Subject: Spherical roller bearing for our conveyor drums

We build belt conveyors for quarries and need a spherical roller bearing for the drum shafts. The shafts bend under the belt, and the two housings are bolted to steelwork that is never quite true. Please allow for 1 degree of misalignment in any direction while running. We expect to use 20,000 bearings a year.

The shaft seat is 90 mm, the housing bore 160 mm and the seat width 40 mm, with normal-class limits to ISO 492 and normal radial clearance (0.060 to 0.100 mm). Shoulder fillets are up to 2 mm. The housing carries its own seals, which stand 3 mm off the bearing's faces. Its single grease nipple opens into the middle of the housing bore through a 5 mm hole. The fitter can't see how the bearing is turned in there, and fresh grease has to push the dust out.

Each bearing carries 25 kN radially at 400 rpm. When the belt wanders, up to 10 kN of thrust comes on top, either way, for about 1% of the running time. We want a rated life of at least 50,000 hours.

Before fitting, our people swing the inner part out by hand to inspect and grease it, then swing it home. Nothing may fall out.

We are aiming at 30 euros ex works. The maker will be a mid-sized bearing works with machining, casting, press work, plastics moulding, forging, cold forming, heat treatment, grinding and coating, and the usual suppliers of bar, tube, strip, wire and non-ferrous castings.

Regards,
Purchasing, conveyor division

## Design

**What the drum asks of the bearing**

1. *Life.* 50,000 h at 400 rpm is 1,200 million turns. The contact angle chosen below makes 25 kN radial plus 10 kN thrust count as 0.67 × 25 + 0.67 × 10 / tan 8.3° = 63 kN. With 1% of the time at 63 kN and the rest at 25 kN, the mean load is 26.4 kN. The dynamic rating must then be 26.4 × 1,200^0.3 ≈ 222 kN.

2. *Room.* The seats leave 35 mm of radial section and 40 mm of width for rings and rollers.

**Two rows on one sphere**

3. *Two rows.* A single row of long barrel rollers would also align itself. But its load lines lie in the middle plane, so it can't resist 10 kN of thrust until it has run off centre. Two rows that lean against each other take thrust either way.

4. *One spherical outer raceway, 73 mm in radius.* Every roller's outer line lies on it, so the inner set tilts about the centre in any direction. The outer wall is 5.75 mm at its thinnest, under the grease groove.

5. *Contact angle 8.3°.* A larger angle helps with thrust but pushes the rows toward the faces. At 8.3° the roller tracks end at about 13.3° from the middle plane and the raceway at 14.8°. That leaves about 1.5° for tilt, against the 1° asked, and the reserve covers sideways shift under thrust.

6. *Rollers: 19 a row, 17.5 mm thick, 14.2 mm long.* By ISO 281, with 12.6 mm of effective length and a factor fc of about 88, C = 1.15 × 88 × (2 × 12.6 × cos 8.3°)^(7/9) × 19^(3/4) × 17.5^(29/27) ≈ 240 kN. Twenty rollers would leave cage bars about 2.0 mm wide, no more than the sheet's thickness; 19 leave about 3 mm.

7. *Barrel profile 71 mm against 73 mm raceways.* The slightly tighter curve opens a gap of about 8 µm at the ends of the contact, which takes pressure off the edges.

8. *Clearance.* Each roller has 0.02 mm at each raceway, which gives 0.08 mm radially. Ring and roller limits add up to ±0.022 mm, just outside the class. So rollers are sorted into 2 µm groups and chosen to suit the rings.

**Guiding 38 rollers without side ribs**

9. *No ribs on the inner ring's ends.* The raceways run out to the faces. A grinding wheel has free room, and a filled cage slides on from the end.

10. *A separate guide ring between the rows.* It centres the large rims of the cages and stops slack rollers that drift inward. A rib in one piece with the inner ring would need a blank of 130.6 mm diameter where 112.4 mm is enough.

11. *The guide ring is pressed on.* Between the leaning rollers its foot has only about 0.7 mm of flat. With 0.03 mm of clearance a floating ring could lean about 1°, or 1.1 mm at its crest, and the rollers are 0.4 mm away. At 0.05 mm tight the hoop stress at the bore is 0.05 / 112.35 × 208,000 ≈ 93 MPa.

12. *Its flanks stand 0.4 mm off the roller ends, 0.33 mm at their sides.* A fixed ring can't give way, so a row under thrust must find its place without touching it. I estimate that the loaded row moves 0.21 mm under 25 kN with 10 kN of thrust; this is to be tested.

13. *Two pressed steel cages.* The price decides this. Machined brass cages would need solid rings and 38 milled windows a bearing. Sheet steel 2 mm thick is drawn into a cone and pierced. One cage for both rows would be widest in its middle and couldn't leave the drawing punch, so there are two alike, 0.3 mm apart.

14. *Tabs keep the rollers in.* The cone lies 0.7 mm outside the roller axes, and each window narrows to 17.3 mm at its tabs. A 17.5 mm roller therefore can't fall outward when the set is swung clear. The inner ring stops it inward.

15. *The cage ends 1 mm behind the ring face.* It can float 0.8 mm outward and still stays inside when the shaft is in line.

**Getting the set through a smaller mouth**

16. The rollers span 146 mm and the outer ring's mouth is 141.1 mm at its narrowest. A filling slot would cut the raceway. Instead, three windows in each row stay empty: two neighbours and the one opposite. The set goes in crosswise and the last six rollers are snapped in past the tabs, which overlap them by 0.1 mm a side.

17. A shallow lead-in 1.3 mm long at each mouth guides rollers that hang out a little back onto the sphere. Its edge at the ring's face is rounded to 0.5 mm. Left plain, it would be a hard, sharp corner of about 100°, and the fitters' fingers pass it at every swing.

**Grease from a nipple nobody can line up**

18. A groove 8 mm wide and 1.25 mm deep runs round the outer ring, so the 5 mm hole feeds it at any angle. Three 3 mm holes lead on between the rows. Even at 1.5° of tilt the roller tracks stay clear of them. Old grease leaves by both open sides.

**Making 20,000 a year**

- *Outer and inner rings:* bearing steel 100Cr6, forged, turned in two chuckings, hardened to 60 HRC and ground; raceways superfinished. The oil holes are drilled soft. The corners are crowned and clear a 2 mm fillet.
- *Rollers, 760,000 a year:* 100Cr6 cold headed from wire, tumbled, hardened to 61 HRC, ground and sorted. At this count, heading saves the chips of turning. It asks for rounded corners.
- *Cages, 40,000 a year:* DC01 strip, blanked, drawn, restruck, trimmed and pierced; windows sized, then tumbled and phosphated. This asks for one thickness, a wall that opens toward the rim and a rounded heel.
- *Guide ring:* 100Cr6 tube, turned, parted off, hardened to 58 HRC and ground.
- *Bought in:* bar, wire, tube and strip only.

**Order of assembly**

1. Press the guide ring onto the inner ring's land, central within 0.03 mm, with a sleeve that stops on the ring's face.
2. Gauge the raceways and choose the roller group.
3. Fill each cage from inside with 16 rollers, round a loading mandrel.
4. Push the cages onto the inner ring from both ends, large rims together.
5. Hold the set crosswise with the empty windows at the mouth's sides, shift it 1.5 mm toward the wider gap and push it in until the centres meet.
6. Turn the set about its own axis until the empty windows stand clear of the outer ring, and snap in the last six rollers from outside.
7. Oil the set, swing it into line by its cages, and check the clearance.

**Check against the email**

- *Seats 90, 160 and 40 mm:* met; the width is 39.98 mm and the limits are to ISO 492.
- *Fillets up to 2 mm:* met. On the diagonal the rings' corners stand back 1.6 mm, and a 2 mm fillet takes up 0.8 mm.
- *Clearance 0.060 to 0.100 mm:* met at 0.08 mm, but only with sorted rollers. The rings' ±0.016 mm and a group's ±0.002 mm then make ±0.018 mm.
- *1 degree while running:* met, with about 1.5° available, of which the estimated 0.21 mm of shift under thrust takes about 0.2°.
- *Seals 3 mm off:* met. At 1° the inner ring and cages reach less than 1.5 mm past the outer ring's faces.
- *50,000 h:* met by calculation, about 65,000 h with the thrust spells. Steady thrust would shorten this greatly. A longer roller would add rating but use up the reserve of tilt.
- *10 kN of thrust clear of the guide ring:* to be tested.
- *400 rpm on grease, and flushing:* to be tested. I put the speed limit on grease at 2,400 rpm, which is only an estimate.
- *Swinging out and home by hand:* missed in part. Oiled, it should go if pushed by the cages or with the inner ring turning. Pushed by a still inner ring alone, I expect it to stick at 15 to 19° on the way out and stop about 6° short of home; dry, it can wedge. This is the price of having no side ribs. Before release a trial must show that the oiled bearing swings out and home with the inner ring turning, and the buyer must accept that the fitters do it so; failing either, the inner ring must get side ribs, and the cages a wider bore to clear them and another way of filling.
- *Nothing falls out:* to be tested. As drawn, the tabs hold every roller, but the six snapped ones iron their tabs a little and hang slightly further out, so their hold must be proved on the first cages.
- *30 euros:* not costed, so it stays open until the works has priced the pieces and the assembly, which must come before release. Pressed cages, headed rollers and the small inner blank serve it; sizing the windows after piercing adds strokes.

One more weak spot: the raceways, barrels and guide flanks need gauging against masters at the grinder. The model still has an inner ring without side ribs, with cages to match.

design.py (build123d, millimetres) builds the pieces and their assembly, and ends with product, the parts list, where each made piece names the folder of its shop programs. Its other words: bodies: what moves as one, the first standing still; joins: how the copies of a body hold; joints: a tree, each at 0 in the pose drawn; couples: gears, screws, belts and cables; order: each copy with the way it comes from, and how far; show: about six seconds of the product at work; stands: false if it is held, hung or bolted down; mounted: what a wall, door or bench holds; part_of: the larger machine; yearly: how many are made in a year; spec: the ratings, loads, sizes and flows of such a product; turn: leaves its place by turning; tolerances: datums, sizes and fits that matter, by piece.

FILE: design.py
from math import cos, radians, sin, sqrt, tan

from build123d import *


# Rings
BORE, OUTSIDE = 90, 160  # shaft seat and housing seat to ISO 15, series 22
WIDTH = 39.98  # 40 0/-0.2 to ISO 492; ground to 0/-0.04
CORNER, CORNER_R = 3, 4.5  # crowned corners, which clear a shoulder fillet of 2 (ISO 582)
SPHERE_R = 73  # outer raceway; the inner raceways have the same profile radius
MOUTH_D, LIP_L, LIP_R = 141.5, 1.3, 15  # shallow lead-ins for rollers that hang out; the tracks stay between them at 1.5 degrees of tilt
MOUTH_R = 0.5  # round between lead-in and face, where the fitters' fingers pass
GROOVE_W, GROOVE_FLOOR, GROOVE_DEPTH = 8, 5.5, 1.25  # lubrication groove
OIL_D, OIL_SINK = 3, 3.6
OIL_HOLES = 3  # evenly spaced
SHOULDER_CHAMFER = 1.2
LAND_D = 112.4  # middle land of the inner ring

# Rollers
ROLLERS = 19  # in each row
ROLLER_D, ROLLER_L, ROLLER_CORNER = 17.5, 14.2, 0.8
ROLLER_CROWN = 71  # profile radius, 0.97 of the raceways'
CONTACT = 8.3  # contact angle
PLAY = 0.02  # at each raceway: radial clearance 0.08 (ISO 5753 group N), set by choosing a size group of rollers

# Cages
SHEET, HEEL_R = 2, 1
CONE_LIFT = 0.7  # inside of the cone above the roller axes
CAGE_BORE = 108.5  # the flange runs on the inner ring's shoulder
CAGE_H, SEAM = 19, 0.3  # a cage floats 0.8 outward at most, and stays behind the ring faces
WINDOW_L, WINDOW_R = 14.55, 0.8  # 0.15 of end play for a roller
WINDOW_W, WINDOW_END_W = 18, 17.6  # beside the tabs, and at the ends
TAB_L, TAB_RAMP, TAB_GAP = 3.5, 0.8, 17.3  # the tabs keep a roller in when it is swung clear; a press snaps it past them
TAB_LEAN, POCKET_PLAY = 10, 0.06  # a roller bears on the flat face under each tab, and hangs 0.35 out when it is swung clear
TAB_T = 0.9 * SHEET  # the gap is gauged at the tabs' lips, so far out in the sheet

# Guide ring
GUIDE_FIT = 0.05  # tight on the land, so that it can't cock and take the cages with it
GUIDE_PLAY = 0.4  # at the middle of each roller end (0.33 at the end's sides): room for the loaded row to move inward under thrust
RIM_PLAY = 0.15  # to the rims of the cages
GUIDE_FLAT, GUIDE_CORNER = 2, 0.3

# Limits of the curved faces, which are gauged against masters at the grinder: "size" on the diameter, "run_out" to the seat, Ra in microns
SPHERE_LIMITS = {"size": [-0.01, 0.01], "run_out": 0.045, "ra": 0.1}  # across the sphere, in each roller track
RACEWAY_LIMITS = {"size": [-0.006, 0.006], "run_out": 0.025, "ra": 0.1}  # over balls, a quarter of the width from each face
BARREL_LIMITS = {"size": [-0.003, 0.003], "group": 0.002, "ra": 0.1}  # at mid-length; the rollers of one bearing come from one group
FLANK_LIMITS = {"place": 0.02, "ra": 0.4}  # each flank of the guide ring, plus or minus

SWING, ROW_AT, OIL_AT = 60, (-10.5, 13.5), 145.5

SIN, COS, TAN = (f(radians(CONTACT)) for f in (sin, cos, tan))
ROLLER_AT = SPHERE_R - PLAY - ROLLER_D / 2  # from the bearing's centre, along the line of contact
RACE_AT = ROLLER_AT - ROLLER_D / 2 - PLAY + SPHERE_R  # centre of an inner raceway's arc, likewise
CONE_AT = ROLLER_AT + CONE_LIFT
WINDOW_Z = (CONE_AT + 0.4 * SHEET) * SIN
PITCH = 360 / ROLLERS
ACROSS = ROLLERS // 2  # windows k and k + ACROSS face each other
LAST = (0, 1, 1 + ACROSS)  # these windows are filled once the set is in the outer ring


def leaning(out, along):
    """Radius and height of a point that lies so far out on the line of contact, and so far along the roller."""
    return out * COS - along * SIN, out * SIN + along * COS


def sphere(z):
    """Radius of the outer raceway."""
    return sqrt(SPHERE_R**2 - z**2)


def raceway(z):
    """Radius of an inner raceway."""
    return RACE_AT * COS - sphere(RACE_AT * SIN - z)


def barrel(z):
    """Radius of a roller."""
    return ROLLER_D / 2 - ROLLER_CROWN + sqrt(ROLLER_CROWN**2 - z**2)


def cone(z, t):
    """Radius of the cage's inside (t = 0) or outside (t = SHEET)."""
    return (CONE_AT + t - z * SIN) / COS


def seat(k):
    """The middle of roller k in its cage: x out along the line of contact, z along the roller."""
    return Rot(0, 0, k * PITCH) * Rot(0, -CONTACT, 0) * Pos(ROLLER_AT, 0, 0)


def window_outline():
    """x across the window, y along the shaft."""
    quarter = [(TAB_GAP / 2, TAB_L / 2), (WINDOW_W / 2, TAB_L / 2 + TAB_RAMP), (WINDOW_END_W / 2, WINDOW_L / 2)]
    half = [(x, -y) for x, y in reversed(quarter)] + quarter
    with BuildSketch() as outline:
        Polygon(*half, *[(-x, -y) for x, y in half], align=None)
        fillet([v for v in outline.vertices() if abs(v.Y) > WINDOW_L / 2 - WINDOW_R], WINDOW_R)
    return outline.sketch


def tab_faces(k):
    """Where roller k bears on its two tabs: y points into the tab, z along the roller."""
    return [seat(k) * Rot(flip, 0, 0) * Rot(0, 0, -TAB_LEAN) * Pos(0, ROLLER_D / 2 + POCKET_PLAY, 0) for flip in (0, 180)]


def make_outer_ring():
    r, h = OUTSIDE / 2, WIDTH / 2
    floor, lip = r - GROOVE_DEPTH, h - LIP_L
    with BuildPart() as ring:
        with BuildSketch(Plane.XZ) as section:
            with BuildLine():
                Polyline((floor, 0), (floor, GROOVE_FLOOR / 2), (r, GROOVE_W / 2), (r, h - CORNER))
                RadiusArc((r, h - CORNER), (r - CORNER, h), -CORNER_R)
                Line((r - CORNER, h), (MOUTH_D / 2, h))
                RadiusArc((MOUTH_D / 2, h), (sphere(lip), lip), -LIP_R)
                mirror(about=Plane.XZ)
                ThreePointArc((sphere(lip), lip), (SPHERE_R, 0), (sphere(lip), -lip))
            make_face()
            for face in (h, -h):
                fillet(section.vertices().sort_by_distance((MOUTH_D / 2, face))[0], MOUTH_R)
        revolve(axis=Axis.Z)
        with PolarLocations(r, OIL_HOLES), Locations(Rot(0, 90, 0)):
            CounterSinkHole(OIL_D / 2, OIL_SINK / 2 + GROOVE_DEPTH, r - sphere(lip), counter_sink_angle=90)
    return ring.part


def make_inner_ring():
    r, h = BORE / 2, WIDTH / 2
    edge = h - SHOULDER_CHAMFER
    land = RACE_AT * SIN - sphere(RACE_AT * COS - LAND_D / 2)
    with BuildPart() as ring:
        with BuildSketch(Plane.XZ):
            with BuildLine():
                Line((r, 0), (r, h - CORNER))
                RadiusArc((r, h - CORNER), (r + CORNER, h), CORNER_R)
                Polyline((r + CORNER, h), (raceway(edge) - SHOULDER_CHAMFER, h), (raceway(edge), edge))
                RadiusArc((raceway(edge), edge), (LAND_D / 2, land), -SPHERE_R)  # raceway
                Line((LAND_D / 2, land), (LAND_D / 2, 0))
                mirror(about=Plane.XZ)
            make_face()
        revolve(axis=Axis.Z)
    return ring.part


def make_roller():
    h = ROLLER_L / 2
    with BuildPart() as roller:
        with BuildSketch(Plane.XZ) as section:
            with BuildLine():
                ThreePointArc((barrel(h), -h), (ROLLER_D / 2, 0), (barrel(h), h))
                Polyline((barrel(h), h), (0, h), (0, -h), (barrel(h), -h))
            make_face()
            fillet(section.vertices().group_by(Axis.X)[-1], ROLLER_CORNER)
        revolve(axis=Axis.Z)
    return roller.part


def make_cage():
    rim = [(cone(SEAM / 2, t), SEAM / 2) for t in (0, SHEET)]
    heel = [(cone(CAGE_H - SHEET + t, t), CAGE_H - SHEET + t) for t in (0, SHEET)]
    bore = [(CAGE_BORE / 2, z) for _, z in heel]
    outline = window_outline()
    with BuildPart() as cage:
        with BuildSketch(Plane.XZ) as section:
            Polygon(rim[0], rim[1], heel[1], bore[1], bore[0], heel[0], align=None)
            for corner, radius in zip(heel, (HEEL_R, HEEL_R + SHEET)):
                fillet(section.vertices().sort_by_distance(corner)[0], radius)
        revolve(axis=Axis.Z)
        with BuildSketch(*[Rot(0, 0, k * PITCH) * Pos(CONE_AT, 0, WINDOW_Z) * Plane.YZ.location for k in range(ROLLERS)]):
            add(outline)
        extrude(amount=2 * SHEET, both=True, mode=Mode.SUBTRACT)
        with Locations(*[face for k in range(ROLLERS) for face in tab_faces(k)]):
            Box(2 * SHEET, SHEET, TAB_L + 3 * TAB_RAMP, align=(Align.CENTER, Align.MAX, Align.CENTER), mode=Mode.SUBTRACT)
    return cage.part


# Half the guide ring's wedge: the slope beside its crest centres a cage rim, its flank stops a slack roller, its foot grips the land
GUIDE_CREST = cone(GUIDE_FLAT / 2, -RIM_PLAY), GUIDE_FLAT / 2
GUIDE_EDGE = leaning(CONE_AT - RIM_PLAY, -ROLLER_L / 2 - GUIDE_PLAY)
GUIDE_BORE = LAND_D - GUIDE_FIT
GUIDE_FOOT = GUIDE_BORE / 2, GUIDE_EDGE[1] - (GUIDE_EDGE[0] - GUIDE_BORE / 2) * TAN


def make_guide_ring():
    half = [GUIDE_CREST, GUIDE_EDGE, GUIDE_FOOT]
    with BuildPart() as ring:
        with BuildSketch(Plane.XZ) as section:
            Polygon(*half, *[(r, -z) for r, z in reversed(half)], align=None)
            fillet(section.vertices().sort_by(Axis.X)[:-2], GUIDE_CORNER)
        revolve(axis=Axis.Z)
    return ring.part


CENTRE = Vector(0, 0, OUTSIDE / 2)
STANDING = Pos(CENTRE) * Rot(90, 0, 0)
SWUNG = Pos(CENTRE) * Rot(0, 0, SWING) * Rot(90, 0, 0)
ROWS = [SWUNG * Rot(0, 0, ROW_AT[0]), SWUNG * Rot(0, 0, ROW_AT[1]) * Rot(180, 0, 0)]
SEATS = [row * seat(k) for row in ROWS for k in range(ROLLERS)]

if __name__ == "__main__":
    cage, roller = make_cage(), make_roller()
    assembly = Compound(children=[
        STANDING * Rot(0, 0, OIL_AT) * make_outer_ring(),  # Outer ring-1
        SWUNG * make_inner_ring(),  # Inner ring-1
        SWUNG * make_guide_ring(),  # Guide ring-1
        *[row * cage for row in ROWS],  # Cage
        *[place * roller for place in SEATS],  # Roller
    ])

SHAFT = Plane(SWUNG).z_dir
CAGE_RATIO = (1 - ROLLER_D / 2 / ROLLER_AT) / 2  # turns of a cage for one of the shaft
ROLLER_RATIO = (1 - CAGE_RATIO) * (ROLLER_AT - ROLLER_D / 2) * COS / (ROLLER_D / 2)  # and of a roller in its window
ASIDE = Plane(SWUNG).x_dir.rotate(Axis.X, 90) * 1.5  # held crosswise, the set passes the mouth shifted toward its wider gap
rollers = [(f"Roller-{n + 1}", n // ROLLERS + 1, n % ROLLERS in LAST, Plane(place)) for n, place in enumerate(SEATS)]
rolling = {"drive": "shaft.turn", "friction": True, "planet": True}
STEEL, GENERAL = "bearing steel 100Cr6", "ISO 2768-mK"
TAB_AT = sqrt(cone(WINDOW_Z, TAB_T) ** 2 - TAB_GAP**2 / 4)

product = {
    "name": "Spherical roller bearing 22218",
    "yearly": 20000,
    "part_of": "conveyor drum", "stands": False, "mounted": ["Outer ring-1"],  # in use a housing holds it; loose on its rim it rolls
    "pieces": {
        "Outer ring": {"folder": "outer_ring", "material": STEEL, "finish": "steel"},
        "Inner ring": {"folder": "inner_ring", "material": STEEL, "finish": "steel"},
        "Guide ring": {"folder": "guide_ring", "material": STEEL, "finish": "steel"},
        "Roller": {"folder": "roller", "material": STEEL, "finish": "polished steel"},
        "Cage": {"folder": "cage", "material": "steel DC01", "finish": "blackened steel"},
    },
    "bodies": {
        "housing": ["Outer ring-1"], "shaft": ["Inner ring-1", "Guide ring-1"], "row 1": ["Cage-1"], "row 2": ["Cage-2"],
        **{name.lower(): [name] for name, *_ in rollers},
    },
    "joins": [["Guide ring-1", "Inner ring-1", "press"]],
    "joints": [
        # Unmounted, the set swings all round with no stop; on a shaft it may tilt 1.5 degrees. Its end play of 0.55 has no joint
        {"name": "shaft", "type": "ball", "on": "housing", "moves": "shaft", "at": CENTRE, "axis": SHAFT, "range": [-180, 180]},
        *[{"name": f"orbit {row}", "type": "hinge", "on": "shaft", "moves": f"row {row}", "at": CENTRE, "axis": SHAFT} for row in (1, 2)],
        *[{"name": f"roll {name}", "type": "hinge", "on": f"row {row}", "moves": name.lower(), "at": at.origin, "axis": at.z_dir if row == 1 else -at.z_dir}
          for name, row, _, at in rollers],
    ],
    "couples": [  # pure rolling, as under load; swung out, the rollers slip
        *[{"follows": f"orbit {row}", "ratio": CAGE_RATIO - 1, "between": [name, "Inner ring-1"], **rolling} for name, row, *_ in rollers[::ROLLERS]],
        *[{"follows": f"roll {name}", "ratio": -ROLLER_RATIO, "between": [name, "Inner ring-1"], **rolling} for name, *_ in rollers],
    ],
    "order": [  # a cage is filled round a loading mandrel, from which it is pushed onto the inner ring
        *[{"group": f"row {n}", "steps": [
            {"put": [f"Cage-{n}"]},
            *[{"put": [name], "from": -at.x_dir, "travel": 2 * ROLLER_D} for name, row, last, at in rollers if row == n and not last],
        ]} for n in (1, 2)],
        {"group": "set", "steps": [
            {"put": ["Inner ring-1"]},
            {"put": ["Guide ring-1"], "from": SHAFT, "travel": WIDTH},  # pressed to the middle within 0.03, by a sleeve that stops on the ring's face
            {"put": ["@row 1"], "from": SHAFT, "travel": WIDTH},
            {"put": ["@row 2"], "from": -SHAFT, "travel": WIDTH},
        ]},
        {"put": ["Outer ring-1"]},
        {"put": ["@set"], "turn": {"at": CENTRE, "axis": [1, 0, 0], "angle": 90}, "path": [ASIDE, [0, -OUTSIDE / 2 - WIDTH / 2, 0]]},
        # The last rollers are snapped in past the tabs from outside, and are then free to turn.
        *[{"put": [name], "from": at.x_dir, "travel": 2 * ROLLER_D} for name, _, last, at in rollers if last],
    ],
    # Seats, widths and run-out to ISO 492, normal class. Raceways, barrels and guide flanks are ground to the limits named at the top
    "tolerances": {
        "Outer ring": {"general": GENERAL, "datums": [[0, OUTSIDE / 2 - 2 * CORNER, -WIDTH / 2], [0, OUTSIDE / 2, WIDTH / 4]], "features": [
            {"at": [0, OUTSIDE / 2, WIDTH / 4], "size": [-0.025, 0], "ra": 0.4},
            {"at": [0, OUTSIDE / 2 - 2 * CORNER, WIDTH / 2], "place": 0.02}]},
        "Inner ring": {"general": GENERAL, "datums": [[0, BORE / 2 + 2 * CORNER, -WIDTH / 2], [0, BORE / 2, 0]], "features": [
            {"at": [0, BORE / 2, 0], "size": [-0.02, 0], "ra": 0.4},
            {"at": [0, BORE / 2 + 2 * CORNER, WIDTH / 2], "place": 0.02},
            {"at": [0, LAND_D / 2, 0], "size": "js6", "position": 0.025}]},
        "Roller": {"general": GENERAL, "datums": [[0, ROLLER_D / 4, -ROLLER_L / 2]], "features": [
            {"at": [0, ROLLER_D / 4, ROLLER_L / 2], "place": 0.02, "ra": 0.2}]},
        "Guide ring": {"general": GENERAL, "datums": [[0, GUIDE_BORE / 2, 0]], "features": [
            {"at": [0, GUIDE_BORE / 2, 0], "size": "JS6"},
            {"at": [0, GUIDE_CREST[0], 0], "size": "js8", "position": 0.03}]},
        "Cage": {"general": GENERAL, "datums": [[0, CAGE_BORE / 2 + SHEET, CAGE_H], [0, CAGE_BORE / 2, CAGE_H - SHEET / 2]], "features": [
            {"at": [0, CAGE_BORE / 2, CAGE_H - SHEET / 2], "size": "H10"},
            {"at": [0, cone(SEAM / 2, SHEET / 2), SEAM / 2], "place": 0.15},
            *[{"at": [cone(WINDOW_Z + end, SHEET / 2), 0, WINDOW_Z + end], "place": 0.045} for end in (WINDOW_L / 2, -WINDOW_L / 2)],
            *[{"at": [TAB_AT, side * TAB_GAP / 2, WINDOW_Z], "place": 0.045} for side in (1, -1)]]},
    },
    "spec": {
        "size": [OUTSIDE, None, OUTSIDE], "grams": 3400, "rpm": 2400,
        "loads": [{"on": "Inner ring-1", "newtons": 25000, "way": [0, 0, -1], "at": CENTRE - (0, 0, BORE / 2)}],  # a tenth of the dynamic rating
    },
    "show": [
        {"move": {"shaft.turn": 180}, "seconds": 1.4},
        {"move": {"shaft.lean": SWING}, "seconds": 1.1},
        {"move": {"shaft.turn": 720}, "seconds": 2.4, "steady": True},
        {"move": {"shaft.lean": 0}, "seconds": 1.1},
    ],
}
